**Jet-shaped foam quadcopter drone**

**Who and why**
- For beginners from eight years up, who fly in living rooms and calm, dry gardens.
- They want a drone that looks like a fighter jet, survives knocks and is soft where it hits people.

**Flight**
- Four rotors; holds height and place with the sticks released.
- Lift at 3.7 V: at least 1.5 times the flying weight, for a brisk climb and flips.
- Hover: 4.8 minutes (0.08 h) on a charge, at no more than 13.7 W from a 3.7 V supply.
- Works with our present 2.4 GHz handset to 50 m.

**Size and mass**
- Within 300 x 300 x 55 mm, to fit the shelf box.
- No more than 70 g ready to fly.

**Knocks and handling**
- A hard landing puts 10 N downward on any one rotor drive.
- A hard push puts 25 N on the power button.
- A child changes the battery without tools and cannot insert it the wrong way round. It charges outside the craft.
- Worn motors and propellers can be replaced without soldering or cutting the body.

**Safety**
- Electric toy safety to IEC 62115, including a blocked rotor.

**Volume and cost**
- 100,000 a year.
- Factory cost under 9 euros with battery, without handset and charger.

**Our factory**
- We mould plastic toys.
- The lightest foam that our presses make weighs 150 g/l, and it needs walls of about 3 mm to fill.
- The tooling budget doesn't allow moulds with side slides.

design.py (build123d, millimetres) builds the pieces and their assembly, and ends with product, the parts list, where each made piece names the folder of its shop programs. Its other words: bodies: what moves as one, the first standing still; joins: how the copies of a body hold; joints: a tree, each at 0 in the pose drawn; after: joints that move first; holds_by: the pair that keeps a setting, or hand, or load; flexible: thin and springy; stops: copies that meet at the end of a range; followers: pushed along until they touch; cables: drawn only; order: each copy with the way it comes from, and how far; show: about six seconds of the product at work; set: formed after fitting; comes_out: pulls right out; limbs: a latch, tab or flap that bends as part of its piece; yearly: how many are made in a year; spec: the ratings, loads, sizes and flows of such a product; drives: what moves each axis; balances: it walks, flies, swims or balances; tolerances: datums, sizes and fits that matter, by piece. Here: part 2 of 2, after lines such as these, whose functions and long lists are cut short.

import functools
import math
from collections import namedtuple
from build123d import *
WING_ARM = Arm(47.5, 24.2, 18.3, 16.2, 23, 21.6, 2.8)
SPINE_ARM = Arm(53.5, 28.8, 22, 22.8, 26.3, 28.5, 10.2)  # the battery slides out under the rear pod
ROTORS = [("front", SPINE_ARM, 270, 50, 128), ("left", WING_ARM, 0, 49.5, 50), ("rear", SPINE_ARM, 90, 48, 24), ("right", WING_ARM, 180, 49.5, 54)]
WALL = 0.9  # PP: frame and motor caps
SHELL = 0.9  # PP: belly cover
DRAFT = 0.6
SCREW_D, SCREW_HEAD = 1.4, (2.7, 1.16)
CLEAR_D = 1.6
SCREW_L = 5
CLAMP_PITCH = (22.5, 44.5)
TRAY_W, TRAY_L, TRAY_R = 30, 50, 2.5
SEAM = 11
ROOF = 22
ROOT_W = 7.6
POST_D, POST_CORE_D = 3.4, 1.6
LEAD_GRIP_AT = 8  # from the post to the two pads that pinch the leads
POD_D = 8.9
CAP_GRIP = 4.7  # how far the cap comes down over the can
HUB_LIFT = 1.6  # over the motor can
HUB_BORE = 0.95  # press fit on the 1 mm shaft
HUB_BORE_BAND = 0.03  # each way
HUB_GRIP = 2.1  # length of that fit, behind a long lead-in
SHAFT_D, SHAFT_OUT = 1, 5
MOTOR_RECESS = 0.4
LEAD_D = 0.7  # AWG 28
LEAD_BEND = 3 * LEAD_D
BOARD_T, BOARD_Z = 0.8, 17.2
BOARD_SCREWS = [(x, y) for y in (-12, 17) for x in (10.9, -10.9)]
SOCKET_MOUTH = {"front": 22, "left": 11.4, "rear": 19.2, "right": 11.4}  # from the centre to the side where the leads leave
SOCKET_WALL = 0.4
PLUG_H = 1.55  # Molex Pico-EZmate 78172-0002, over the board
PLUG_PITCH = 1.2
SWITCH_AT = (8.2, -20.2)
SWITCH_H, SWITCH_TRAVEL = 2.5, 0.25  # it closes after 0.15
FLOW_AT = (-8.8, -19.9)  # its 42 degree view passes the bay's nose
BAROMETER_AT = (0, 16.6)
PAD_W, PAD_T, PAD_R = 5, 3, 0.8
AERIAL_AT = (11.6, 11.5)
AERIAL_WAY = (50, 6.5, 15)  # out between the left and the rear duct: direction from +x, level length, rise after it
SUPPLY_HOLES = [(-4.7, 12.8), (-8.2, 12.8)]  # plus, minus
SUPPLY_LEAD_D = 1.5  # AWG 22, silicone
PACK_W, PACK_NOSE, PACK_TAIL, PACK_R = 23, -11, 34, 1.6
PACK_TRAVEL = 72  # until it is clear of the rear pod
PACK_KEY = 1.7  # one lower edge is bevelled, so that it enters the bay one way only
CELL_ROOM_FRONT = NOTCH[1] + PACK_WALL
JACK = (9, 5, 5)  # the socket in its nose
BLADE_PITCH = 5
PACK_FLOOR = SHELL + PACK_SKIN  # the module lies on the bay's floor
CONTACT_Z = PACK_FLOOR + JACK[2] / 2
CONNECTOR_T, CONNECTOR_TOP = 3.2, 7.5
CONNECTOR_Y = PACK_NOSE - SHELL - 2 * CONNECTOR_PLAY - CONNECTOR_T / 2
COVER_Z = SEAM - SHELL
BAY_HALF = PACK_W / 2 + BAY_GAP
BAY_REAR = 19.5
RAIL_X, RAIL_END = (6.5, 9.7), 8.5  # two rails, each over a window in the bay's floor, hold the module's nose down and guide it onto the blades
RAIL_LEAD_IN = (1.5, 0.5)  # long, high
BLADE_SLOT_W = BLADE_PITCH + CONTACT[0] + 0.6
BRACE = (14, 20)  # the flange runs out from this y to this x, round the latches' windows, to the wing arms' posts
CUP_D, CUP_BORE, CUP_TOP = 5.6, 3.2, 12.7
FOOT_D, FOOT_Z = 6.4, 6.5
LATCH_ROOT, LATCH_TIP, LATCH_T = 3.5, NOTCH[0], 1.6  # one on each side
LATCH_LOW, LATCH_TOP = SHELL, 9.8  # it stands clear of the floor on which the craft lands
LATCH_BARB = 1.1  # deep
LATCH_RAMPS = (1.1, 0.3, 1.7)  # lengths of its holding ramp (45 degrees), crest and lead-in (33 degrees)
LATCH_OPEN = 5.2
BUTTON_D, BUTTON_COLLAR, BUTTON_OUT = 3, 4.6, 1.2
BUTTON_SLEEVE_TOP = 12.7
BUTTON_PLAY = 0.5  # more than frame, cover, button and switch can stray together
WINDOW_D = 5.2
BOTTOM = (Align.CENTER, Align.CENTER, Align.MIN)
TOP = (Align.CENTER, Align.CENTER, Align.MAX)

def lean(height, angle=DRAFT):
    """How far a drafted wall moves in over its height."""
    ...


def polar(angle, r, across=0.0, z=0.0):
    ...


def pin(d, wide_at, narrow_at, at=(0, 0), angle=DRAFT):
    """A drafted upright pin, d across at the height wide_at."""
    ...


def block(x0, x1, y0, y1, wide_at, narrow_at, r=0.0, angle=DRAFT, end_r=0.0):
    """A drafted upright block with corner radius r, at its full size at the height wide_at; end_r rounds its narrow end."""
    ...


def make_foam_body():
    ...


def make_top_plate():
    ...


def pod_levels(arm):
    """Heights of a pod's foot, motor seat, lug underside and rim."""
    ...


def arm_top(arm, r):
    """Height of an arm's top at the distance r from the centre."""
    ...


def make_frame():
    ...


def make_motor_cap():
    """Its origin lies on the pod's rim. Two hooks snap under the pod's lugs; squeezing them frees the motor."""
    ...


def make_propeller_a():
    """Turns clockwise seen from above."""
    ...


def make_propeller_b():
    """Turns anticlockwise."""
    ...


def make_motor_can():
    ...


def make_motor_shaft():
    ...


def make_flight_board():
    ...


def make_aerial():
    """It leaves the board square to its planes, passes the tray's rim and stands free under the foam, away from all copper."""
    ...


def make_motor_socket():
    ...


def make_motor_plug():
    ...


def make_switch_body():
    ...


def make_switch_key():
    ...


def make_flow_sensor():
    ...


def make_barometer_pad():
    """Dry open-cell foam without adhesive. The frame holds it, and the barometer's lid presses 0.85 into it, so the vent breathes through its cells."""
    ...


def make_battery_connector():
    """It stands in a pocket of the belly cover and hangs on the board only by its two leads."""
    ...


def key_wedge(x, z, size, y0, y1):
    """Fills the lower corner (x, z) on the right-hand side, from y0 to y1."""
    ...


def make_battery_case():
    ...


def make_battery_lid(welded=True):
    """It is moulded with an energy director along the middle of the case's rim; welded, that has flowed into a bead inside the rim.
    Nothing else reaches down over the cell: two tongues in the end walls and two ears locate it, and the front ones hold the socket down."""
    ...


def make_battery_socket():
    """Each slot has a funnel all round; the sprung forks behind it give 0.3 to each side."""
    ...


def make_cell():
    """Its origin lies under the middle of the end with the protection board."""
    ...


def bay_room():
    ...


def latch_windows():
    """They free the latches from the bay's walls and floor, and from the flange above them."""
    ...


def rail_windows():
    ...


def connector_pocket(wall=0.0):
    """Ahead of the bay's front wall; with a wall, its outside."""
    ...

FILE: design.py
def blade_slot():
    """The connector's blades come down through the bay's front wall."""
    return block(-BLADE_SLOT_W / 2, BLADE_SLOT_W / 2, CONNECTOR_Y, PACK_NOSE + 1, SEAM, PACK_FLOOR, 0.6)


@functools.cache
def make_belly_cover():
    outer, tab = BAY_HALF + SHELL, ROOT_W / 2
    with BuildPart() as latch:
        with BuildSketch(Plane.XY.offset(LATCH_LOW)):
            hold, crest, lead = LATCH_RAMPS
            Polygon((BAY_HALF, LATCH_ROOT + 0.5), (BAY_HALF, LATCH_TIP + hold + crest + lead), (BAY_HALF - LATCH_BARB, LATCH_TIP + hold + crest), (BAY_HALF - LATCH_BARB, LATCH_TIP + hold),
                    (BAY_HALF, LATCH_TIP), (BAY_HALF + LATCH_T, LATCH_TIP), (BAY_HALF + LATCH_T, LATCH_ROOT + 0.5), align=None)
        extrude(amount=LATCH_TOP - LATCH_LOW, dir=(0, 0, 1), taper=DRAFT)
        mirror(about=Plane.YZ)
    with BuildPart() as root:  # each latch's root runs out into the wall
        with BuildSketch(Plane.XY.offset(COVER_Z)):
            thick = BAY_HALF + LATCH_T + 0.4
            Polygon((BAY_HALF, LATCH_ROOT - 0.5), (BAY_HALF, BAY_REAR - 2), (outer, BAY_REAR - 2), (thick, RAIL_END + 1), (thick, LATCH_ROOT - 0.5), align=None)
        extrude(amount=COVER_Z, dir=(0, 0, -1), taper=DRAFT)
        mirror(about=Plane.YZ)
    with BuildPart() as rails:  # from the front wall to behind the latches' roots
        with BuildSketch(Plane.XY.offset(COVER_Z)):
            (inner, edge), front = RAIL_X, PACK_NOSE - SHELL / 2
            Polygon((inner, front), (edge, front), (edge, LATCH_ROOT), (outer, LATCH_ROOT), (outer, RAIL_END), (inner, RAIL_END), align=None)
        extrude(amount=SHELL)
        with BuildSketch(Plane.YZ):
            long, high = RAIL_LEAD_IN
            Polygon((RAIL_END - long, COVER_Z), (RAIL_END, COVER_Z), (RAIL_END, COVER_Z + high), align=None)
        extrude(amount=BAY_HALF + lean(SEAM), mode=Mode.SUBTRACT)
        mirror(about=Plane.YZ)
    with BuildPart() as cover:
        with BuildSketch(Plane.XY.offset(COVER_Z)):
            RectangleRounded(TRAY_W, TRAY_L, TRAY_R)
            RectangleRounded(2 * WING_ARM.post + ROOT_W, ROOT_W, tab - 0.3)
            RectangleRounded(ROOT_W, 2 * SPINE_ARM.post + ROOT_W, tab - 0.3)
            half = [(TRAY_W / 2, -BRACE[0] - 2), (BRACE[1], -2 * tab), (WING_ARM.post - 1, -tab), (WING_ARM.post - 1, tab), (BRACE[1], 2 * tab), (TRAY_W / 2, BRACE[0])]
            Polygon(*half, *((-x, y) for x, y in reversed(half)), align=None)
        extrude(amount=SHELL)
        add(block(-outer - lean(SEAM), outer + lean(SEAM), PACK_NOSE - SHELL - lean(SEAM), BAY_REAR + 4, COVER_Z, 0, 1.5))
        add(block(-TRAY_W, TRAY_W, BAY_REAR - lean(SEAM), TRAY_L, -0.5, COVER_Z), mode=Mode.SUBTRACT)
        add([root.part, connector_pocket(SHELL)])
        add([bay_room(), *latch_windows(), *rail_windows(), connector_pocket(), blade_slot()], mode=Mode.SUBTRACT)
        add([latch.part, rails.part, key_wedge(-BAY_HALF, SHELL, PACK_KEY - 0.1, RAIL_END + 0.6, BAY_REAR - 0.2)])
        for name, arm, angle, _, _ in ROTORS:  # cups that locate in the arm roots and hide the screw heads
            with Locations(polar(angle, arm.post)):
                add(pin(CUP_D, SEAM, CUP_TOP, angle=8))
                if name != "rear":  # the battery passes under the rear one
                    add(pin(FOOT_D, COVER_Z, FOOT_Z, angle=5))
                add(pin(CUP_BORE + 0.5, FOOT_Z, CUP_TOP - SHELL, angle=3), mode=Mode.SUBTRACT)
                Cylinder(CLEAR_D / 2, CUP_TOP, align=BOTTOM, mode=Mode.SUBTRACT)
        with Locations(SWITCH_AT):
            add(pin(BUTTON_D + 0.4 + 2 * SHELL, SEAM, BUTTON_SLEEVE_TOP))
            add(pin(BUTTON_D + 0.4, BUTTON_SLEEVE_TOP, COVER_Z), mode=Mode.SUBTRACT)
        with Locations(FLOW_AT):
            add(pin(WINDOW_D, COVER_Z, SEAM, angle=10), mode=Mode.SUBTRACT)
    return cover.part


def make_power_button():
    """Clear, so that the status lamps shine through it. Its flat top bears on the switch's key alone, and stops when the key bottoms."""
    with BuildPart() as button:
        add(pin(BUTTON_D, BUTTON_SLEEVE_TOP, COVER_Z - BUTTON_OUT))
        fillet(button.edges().sort_by(Axis.Z)[0], 0.6)
        add(pin(BUTTON_COLLAR, BUTTON_SLEEVE_TOP, BOARD_Z - SWITCH_H - BUTTON_PLAY))
    return button.part


def make_screw():
    """Pan-head thread-forming screw."""
    r, length, (head, high) = SCREW_D / 2, SCREW_L, SCREW_HEAD
    with BuildPart() as part:
        with BuildSketch(Plane.XZ):
            Polygon((0, -length), (0.15, -length), (r, 1.12 - length), (r, 0), (head / 2, 0), (head / 2, 0.67), (0.95, high), (0, high), align=None)
        revolve(axis=Axis.Z)
        with Locations((0, 0, high)), PolarLocations(0, 2, 0, 180):
            Box(1.5, 0.35, 0.7, align=TOP, mode=Mode.SUBTRACT)
    return part.part


# ======== Assembly


def on_arm(rotor, r, z, turn=0):
    return Location(polar(rotor[2], r, 0, z), rotor[2] + turn)


def at_motor(rotor, rise=0.0):
    return on_arm(rotor, rotor[1].reach, rotor[1].motor_top + rise)


def at_hub(rotor):
    return on_arm(rotor, rotor[1].reach, rotor[1].motor_top + HUB_LIFT, rotor[4] - rotor[2])


def at_socket(rotor):
    return on_arm(rotor, SOCKET_MOUTH[rotor[0]], BOARD_Z)


def head_down(x, y, z):
    return Location((x, y, z), (180, 0, 0))


CLAMP_SCREWS = [(sx * CLAMP_PITCH[0] / 2, sy * CLAMP_PITCH[1] / 2) for sy in (-1, 1) for sx in (1, -1)]
CELL_AT = (0, CELL_ROOM_FRONT + 0.7, PACK_FLOOR)

if __name__ == "__main__":
    can, shaft, cap, prop_a, prop_b = make_motor_can(), make_motor_shaft(), make_motor_cap(), make_propeller_a(), make_propeller_b()
    socket, plug, screw = make_motor_socket(), make_motor_plug(), make_screw()
    assembly = Compound(children=[
        Location() * make_frame(),  # Frame-1
        Location() * make_foam_body(),  # Foam body-1
        Location() * make_top_plate(),  # Top plate-1
        *[at_motor(r) * can for r in ROTORS],  # Motor can
        *[at_motor(r) * shaft for r in ROTORS],  # Motor shaft
        *[at_motor(r, -CAP_GRIP) * cap for r in ROTORS],  # Motor cap
        *[at_hub(r) * prop_a for r in ROTORS[0::2]],  # Propeller A
        *[at_hub(r) * prop_b for r in ROTORS[1::2]],  # Propeller B
        *[head_down(x, y, ROOF - WALL) * screw for x, y in CLAMP_SCREWS],  # Clamp screw
        Location((0, 0, BOARD_Z)) * make_flight_board(),  # Flight board-1
        *[at_socket(r) * socket for r in ROTORS],  # Motor socket
        *[at_socket(r) * plug for r in ROTORS],  # Motor plug
        Location((*SWITCH_AT, BOARD_Z)) * make_switch_body(),  # Switch body-1
        Location((*SWITCH_AT, BOARD_Z)) * make_switch_key(),  # Switch key-1
        Location((*FLOW_AT, BOARD_Z)) * make_flow_sensor(),  # Flow sensor-1
        Location((*AERIAL_AT, BOARD_Z), AERIAL_WAY[0]) * make_aerial(),  # Aerial-1
        Location((*BAROMETER_AT, ROOF - WALL - PAD_T)) * make_barometer_pad(),  # Barometer pad-1
        Location() * make_battery_connector(),  # Battery connector-1
        *[head_down(x, y, BOARD_Z) * screw for x, y in BOARD_SCREWS],  # Board screw
        Location() * make_belly_cover(),  # Belly cover-1
        Location(SWITCH_AT) * make_power_button(),  # Power button-1
        *[head_down(*polar(r[2], r[1].post, 0, CUP_TOP - SHELL)) * screw for r in ROTORS],  # Cover screw
        Location() * make_battery_case(),  # Battery case-1
        Location() * make_battery_lid(),  # Battery lid-1
        Location() * make_battery_socket(),  # Battery socket-1
        Location(CELL_AT) * make_cell(),  # Cell-1
    ])


def cable(d, finish, points, body="airframe"):
    return {"d": d, "finish": finish, "through": [[body, list(place), list(way)] for place, way in points]}


def motor_lead(rotor, side, colour):
    """From the brush plug under the can, up between the cheeks, along the arm and round its post to the motor plug."""
    name, arm, angle, _, _ = rotor
    plug, turn, s = pod_levels(arm)[1] + MOTOR_RECESS, LEAD_BEND, side * LEAD_D / 2
    rise, grip = arm.reach - 1.6 - 2 * turn, arm.post + LEAD_GRIP_AT
    run = lambda r: arm_top(arm, r) - WALL - 1
    plug_z, past = BOARD_Z - (SOCKET_WALL + PLUG_H) / 2, side * (POST_D + ROOT_W - 2 * WALL) / 4
    slope = (arm.root_top - arm.tip_top) / (arm.reach - POD_D / 2 - arm.post)
    way = [(rise + 2 * turn, s, plug, 0, -1), (rise + turn, s, plug - turn, -1, 0), (rise, s, plug, 0, 1),
           (rise, s, run(rise - turn) - turn, 0, 1), (rise - turn, s, run(rise - turn), -1, slope)]
    if arm is SPINE_ARM:
        way += [(grip + 3, s, run(grip + 3), -1, slope), (grip, s, run(grip) - 0.5, -1, -0.35), (arm.post + 4.4, side * 0.6, plug_z + 2.2, -1, -0.5), (arm.post, past, plug_z + 0.3, -1, -0.2)]
    else:
        way += [(grip, s, run(grip), -1, slope), (arm.post + 4.4, side * 0.6, plug_z - 0.2, -1, 0), (arm.post, past, plug_z - 0.8, -1, -0.2), (arm.post - 6, side * 1.4, plug_z - 1.6, -1, 0)]
    way += [(SOCKET_MOUTH[name] + 0.3, side * PLUG_PITCH / 2, plug_z, -1, 0), (SOCKET_MOUTH[name] - SOCKET_WALL, side * PLUG_PITCH / 2, plug_z, -1, 0)]
    return cable(LEAD_D, colour + " pvc", [(polar(angle, r, across, z), polar(angle, dr, 0, dz)) for r, across, z, dr, dz in way])


def supply_lead(x, hole, colour):
    """From the battery connector aft over the bay and up into the board, long enough to lift the cover off."""
    bend = 3 * SUPPLY_LEAD_D
    level, aft = BOARD_Z - bend, [0, 1, 0]
    return cable(SUPPLY_LEAD_D, colour + " silicone", [((x, CONNECTOR_Y, CONNECTOR_TOP), UP), ((x, CONNECTOR_Y, level - bend), UP), ((x, CONNECTOR_Y + bend, level), aft),
                                                       ((hole[0], hole[1] - bend, level), aft), ((*hole, BOARD_Z), UP)])


def numbered(name, count=4):
    return [f"{name}-{k + 1}" for k in range(count)]


MOTOR = "coreless motor 7 x 16, shaft 1, 3.7 V, 62000 rpm, 0.6 ohm, AWG 28 leads"
PUSH_SWITCH = "tactile switch 4.2 x 3.2 x 2.5, surface mount, 4 N"
PROPELLERS = ["Propeller A-1", "Propeller B-1", "Propeller A-2", "Propeller B-2"]
UP, DOWN = [0, 0, 1], [0, 0, -1]
BLACK = "#18181a plastic"
MOTOR_LIMIT_AMPS, CELL_AMPS = 2.5, 10.5
POLES = [(BLADE_PITCH / 2, "red"), (-BLADE_PITCH / 2, "black")]
LATCHES = {"left latch": 1, "right latch": -1}

product = {
    "name": "Jet-shaped foam quadcopter",
    "yearly": 100000,
    "pieces": {
        "Foam body": {"folder": "foam_body", "material": "foam", "finish": "#9fdcee foam"},
        "Top plate": {"folder": "top_plate", "material": "ABS", "finish": BLACK},
        "Frame": {"folder": "frame", "material": "PP", "finish": BLACK},
        "Motor cap": {"folder": "motor_cap", "material": "PP", "finish": BLACK},
        "Propeller A": {"folder": "propeller_a", "material": "PP", "finish": "#26262a plastic"},
        "Propeller B": {"folder": "propeller_b", "material": "PP", "finish": "#26262a plastic"},
        "Belly cover": {"folder": "belly_cover", "material": "PP", "finish": BLACK},
        "Power button": {"folder": "power_button", "material": "PC", "finish": "clear"},
        "Battery case": {"folder": "battery_case", "material": "ABS", "finish": BLACK},
        "Battery lid": {"folder": "battery_lid", "material": "ABS", "finish": BLACK, "set": True},
        "Flight board": {"folder": "flight_board", "material": "FR4", "finish": "green"},
        "Barometer pad": {"folder": "barometer_pad", "material": "foam", "finish": "dark grey foam"},
        "Motor can": {"bought": MOTOR, "material": "steel, nickel plated", "finish": "nickel", "grams": 2.41},
        "Motor shaft": {"bought": MOTOR, "material": "stainless steel", "finish": "steel", "grams": 0.15},
        "Motor socket": {"bought": "Molex Pico-EZmate 78171-0002 socket, 2 pins, top entry, 3 A", "material": "PA6", "finish": "ivory plastic", "grams": 0.04},
        "Motor plug": {"bought": "Molex Pico-EZmate 78172-0002 plug, 2 pins, 3 A on AWG 28", "material": "PA6", "finish": "white plastic", "grams": 0.03},
        "Switch body": {"bought": PUSH_SWITCH, "material": "PA6", "finish": "steel", "grams": 0.05},
        "Switch key": {"bought": PUSH_SWITCH, "material": "acetal (POM)", "finish": "black plastic", "grams": 0.01},
        "Flow sensor": {"bought": "optical flow camera module 6 x 6 x 6, six pads, SPI, 3 V 9 mA", "material": "PC", "finish": "black plastic", "grams": 0.2},
        "Aerial": {"bought": "quarter-wave wire aerial for 2.4 GHz, enamelled copper 0.3", "material": "copper", "finish": "copper", "grams": 0.02, "flexible": True},
        "Battery connector": {"bought": "blade battery connector, 2 pins, 5 mm pitch, 15 A, with AWG 22 leads", "material": "PA6", "finish": "white plastic", "grams": 0.5},
        "Battery socket": {"bought": "blade battery socket, 2 pins, 5 mm pitch, 15 A", "material": "PA6", "finish": "white plastic", "grams": 0.4},
        "Cell": {"bought": f"lithium polymer pouch cell 602035, 3.7 V, 350 mAh, 30C, with {CELL_AMPS} A protection board and thermistor", "material": "foil pouch, lithium polymer", "finish": "silver foil", "grams": 8.9},
        "Clamp screw": {"bought": f"TAPPING {SCREW_D}x{SCREW_L}"},
        "Cover screw": {"bought": f"TAPPING {SCREW_D}x{SCREW_L}"},
        "Board screw": {"bought": f"TAPPING {SCREW_D}x{SCREW_L}"},
    },
    "bodies": {
        "airframe": ["Frame-1"],
        **{f"{r[0]} rotor": [f"Motor shaft-{k + 1}", PROPELLERS[k]] for k, r in enumerate(ROTORS)},
        "battery": ["Battery case-1", "Battery lid-1", "Battery socket-1", "Cell-1"],
        "button": ["Power button-1"],
        "switch key": ["Switch key-1"],
    },
    "joins": [
        *([c, "Frame-1", "press"] for c in numbered("Motor can")),
        *([c, "Frame-1", "snap"] for c in numbered("Motor cap")),
        *([p, s, "press"] for p, s in zip(PROPELLERS, numbered("Motor shaft"))),
        *([c, "Flight board-1", "solder"] for c in [*numbered("Motor socket"), "Switch body-1", "Flow sensor-1", "Aerial-1"]),
        *([p, s, "press"] for p, s in zip(numbered("Motor plug"), numbered("Motor socket"))),  # the plugs' friction lock
        ["Barometer pad-1", "Frame-1", "press"],
        ["Battery lid-1", "Battery case-1", "weld"],  # ultrasonic, on the lid's energy director
        ["Cell-1", "Battery case-1", "glue"],  # double-sided tape
    ],
    "joints": [
        *({"name": f"{name} rotor", "type": "hinge", "on": "airframe", "moves": f"{name} rotor", "at": polar(angle, arm.reach, 0, arm.motor_top), "axis": UP} for name, arm, angle, _, _ in ROTORS),
        {"name": "battery", "type": "slide", "on": "airframe", "moves": "battery", "at": [0, PACK_NOSE, CONTACT_Z], "axis": [0, 1, 0], "range": [0, PACK_TRAVEL], "comes_out": True,
         "after": {name: LATCH_OPEN for name in LATCHES}, "holds_by": ["Belly cover-1", "Battery case-1"]},  # the latches are detents that the module itself pushes aside
        {"name": "button", "type": "slide", "on": "airframe", "moves": "button", "at": [*SWITCH_AT, SEAM], "axis": UP, "range": [0, BUTTON_PLAY + SWITCH_TRAVEL]},
        {"name": "switch key", "type": "slide", "on": "airframe", "moves": "switch key", "at": [*SWITCH_AT, BOARD_Z - SWITCH_H], "axis": UP, "range": [0, SWITCH_TRAVEL]},
    ],
    "limbs": [{"name": name, "of": "Belly cover-1", "at": [side * (BAY_HALF + LATCH_T / 2), LATCH_ROOT, (LATCH_LOW + LATCH_TOP) / 2], "axis": [0, 0, side], "range": [0, LATCH_OPEN],
               "box": [[x, y, z] for x, y, z in zip(sorted((side * (BAY_HALF - LATCH_BARB - 0.5), side * (BAY_HALF + LATCH_T + 0.2))), (LATCH_TIP - 0.5, LATCH_ROOT - 0.3), (-0.5, LATCH_TOP + 0.2))]}
              for name, side in LATCHES.items()],
    "followers": [{"joint": "switch key", "between": ["Switch key-1", "Power button-1"], "toward": -1}],
    "stops": [{"joint": "battery", "at": 0, "between": ["Battery case-1", "Belly cover-1"]}, {"joint": "button", "at": 0, "between": ["Power button-1", "Belly cover-1"]},
              {"joint": "button", "at": BUTTON_PLAY + SWITCH_TRAVEL, "between": ["Power button-1", "Switch key-1"]}],  # on the bottomed key
    # With 0.07 ohm in the supply and 0.09 in each driver and its leads, the four rotors lift 96 g on a full cell, 86 g at half charge and 82 g at 3.7 V; the craft weighs 60 g.
    # Direct drive, 17000 rpm a volt: 0.95 mN m at 1.8 A and 36000 rpm, where a propeller lifts 22 g; 1.3 mN m at the current limit
    "drives": [{"joint": f"{r[0]} rotor", "by": [f"Motor can-{k + 1}", f"Motor shaft-{k + 1}"], "rated": 0.001, "peak": 0.0013, "speed": 62000 * 6} for k, r in enumerate(ROTORS)],
    "balances": True,
    # Rails: VBAT, 3.7 V from the cell through its protection board, the 15 A socket and connector and two leads to J1: 3.8 A in hover, 8 A at full throttle,
    #   10 A with all four motors at their limit; the protection board cuts off at the cell's own 10.5 A.
    #   +3V0, 3 V 60 mA from U1, for controller U2, radio U3, gyro U4, barometer U5 and flow sensor U6, all on the flight board.
    # Motors, 1.3 A each in hover and 2 A at full throttle, on 5 A drivers and 3 A plugs: front Q1, shunt R21 and J2; left Q2, R22, J3; rear Q3, R23, J4; right Q4, R24, J5;
    #   each by its own two leads (red and blue clockwise, white and black anticlockwise). There are no brakes or encoders.
    #   U2 reads each shunt in every pulse, holds that motor to 2.5 A, and stops all four when one stays at the limit for 0.3 s: a blocked blade.
    # Power button: SW1, which carries 0.05 mA, turns U1 on and U2 holds it on; a second press lets go, and the gate resistors shut all four drivers. The aerial feeds U3.
    "cables": [
        *(motor_lead(r, side, colour) for r, colours in zip(ROTORS, [("red", "blue"), ("white", "black")] * 2) for side, colour in zip((1, -1), colours)),
        *(cable(SUPPLY_LEAD_D, colour + " silicone", [((x, y, CONTACT_Z + 0.4), (0, -1, 0)) for y in (CELL_AT[1], PACK_NOSE + JACK[1])], "battery") for x, colour in POLES),
        *(supply_lead(x, hole, colour) for (x, colour), hole in zip(POLES, SUPPLY_HOLES)),
    ],
    "order": [
        {"put": ["Frame-1"]},
        *({"put": [f"Motor can-{k}", f"Motor shaft-{k}"], "from": UP, "travel": 20} for k in (1, 2, 3, 4)),
        {"put": numbered("Motor cap"), "from": UP, "travel": 15},
        {"put": ["Foam body-1"], "from": UP, "travel": 40},
        {"put": ["Top plate-1"], "from": UP, "travel": 30},
        {"put": numbered("Clamp screw"), "from": DOWN, "travel": 25},
        {"put": ["Barometer pad-1"], "from": DOWN, "travel": 15},
        {"group": "board", "steps": [
            {"put": ["Flight board-1"]},
            {"put": [*numbered("Motor socket"), "Flow sensor-1", "Aerial-1"], "from": DOWN, "travel": 10},
            {"put": ["Switch body-1", "Switch key-1"], "from": DOWN, "travel": 10}]},
        {"put": ["@board"], "from": DOWN, "travel": 25},
        {"put": numbered("Board screw"), "from": DOWN, "travel": 25},
        # each plug is crimped to its motor's leads and came through the pod with them
        {"put": numbered("Motor plug"), "from": DOWN, "travel": 20},
        {"group": "cover", "steps": [{"put": ["Belly cover-1"]}, {"put": ["Power button-1", "Battery connector-1"], "from": UP, "travel": 12}]},
        {"put": ["@cover"], "from": DOWN, "travel": 20},
        {"put": numbered("Cover screw"), "from": DOWN, "travel": 20},
        {"put": PROPELLERS, "from": UP, "travel": 30},  # each pod stands on an anvil
        {"group": "module", "steps": [
            {"put": ["Battery case-1"]},
            {"put": ["Battery socket-1", "Cell-1"], "from": UP, "travel": 12},
            {"put": ["Battery lid-1"], "from": UP, "travel": 10}]},
        {"put": ["@module"], "path": [[0, PACK_TRAVEL, 0], [0, 0, -15]]},
    ],
    # The hub's bore is tight on the shaft over its whole band; pin gauges check it
    "tolerances": {name: {"features": [{"at": [0, 0, SHAFT_OUT - HUB_LIFT - HUB_GRIP / 2], "d": HUB_BORE, "size": [-HUB_BORE_BAND, HUB_BORE_BAND]}]} for name in ("Propeller A", "Propeller B")},
    "show": [
        {"move": {"button": BUTTON_PLAY + SWITCH_TRAVEL}, "seconds": 0.3},
        {"move": {"button": 0}, "light": True, "seconds": 0.3},
        *({"move": {f"{r[0]} rotor": 360 * turns for r, turns in zip(ROTORS, totals)}, "seconds": seconds, "steady": True}
          for totals, seconds in (((-1, 1, -1, 1), 1), ((-6, 6, -6, 6), 1.5), ((-8, 9, -10, 9), 1), ((-11, 13, -13, 11), 1), ((-15, 15, -17, 13), 1))),
    ],
    # Loads: a motor's inertia in a crash, and a hard push on the button.
    "spec": {"size": [265, 265, 50], "grams": 53, "volts": 3.7, "watts": 13.7, "run_hours": 0.08,
             "loads": [{"on": "Motor can-1", "newtons": 10, "way": DOWN}, {"on": "Motor can-2", "newtons": 10, "way": DOWN}, {"joint": "button", "newtons": 25}]},
}
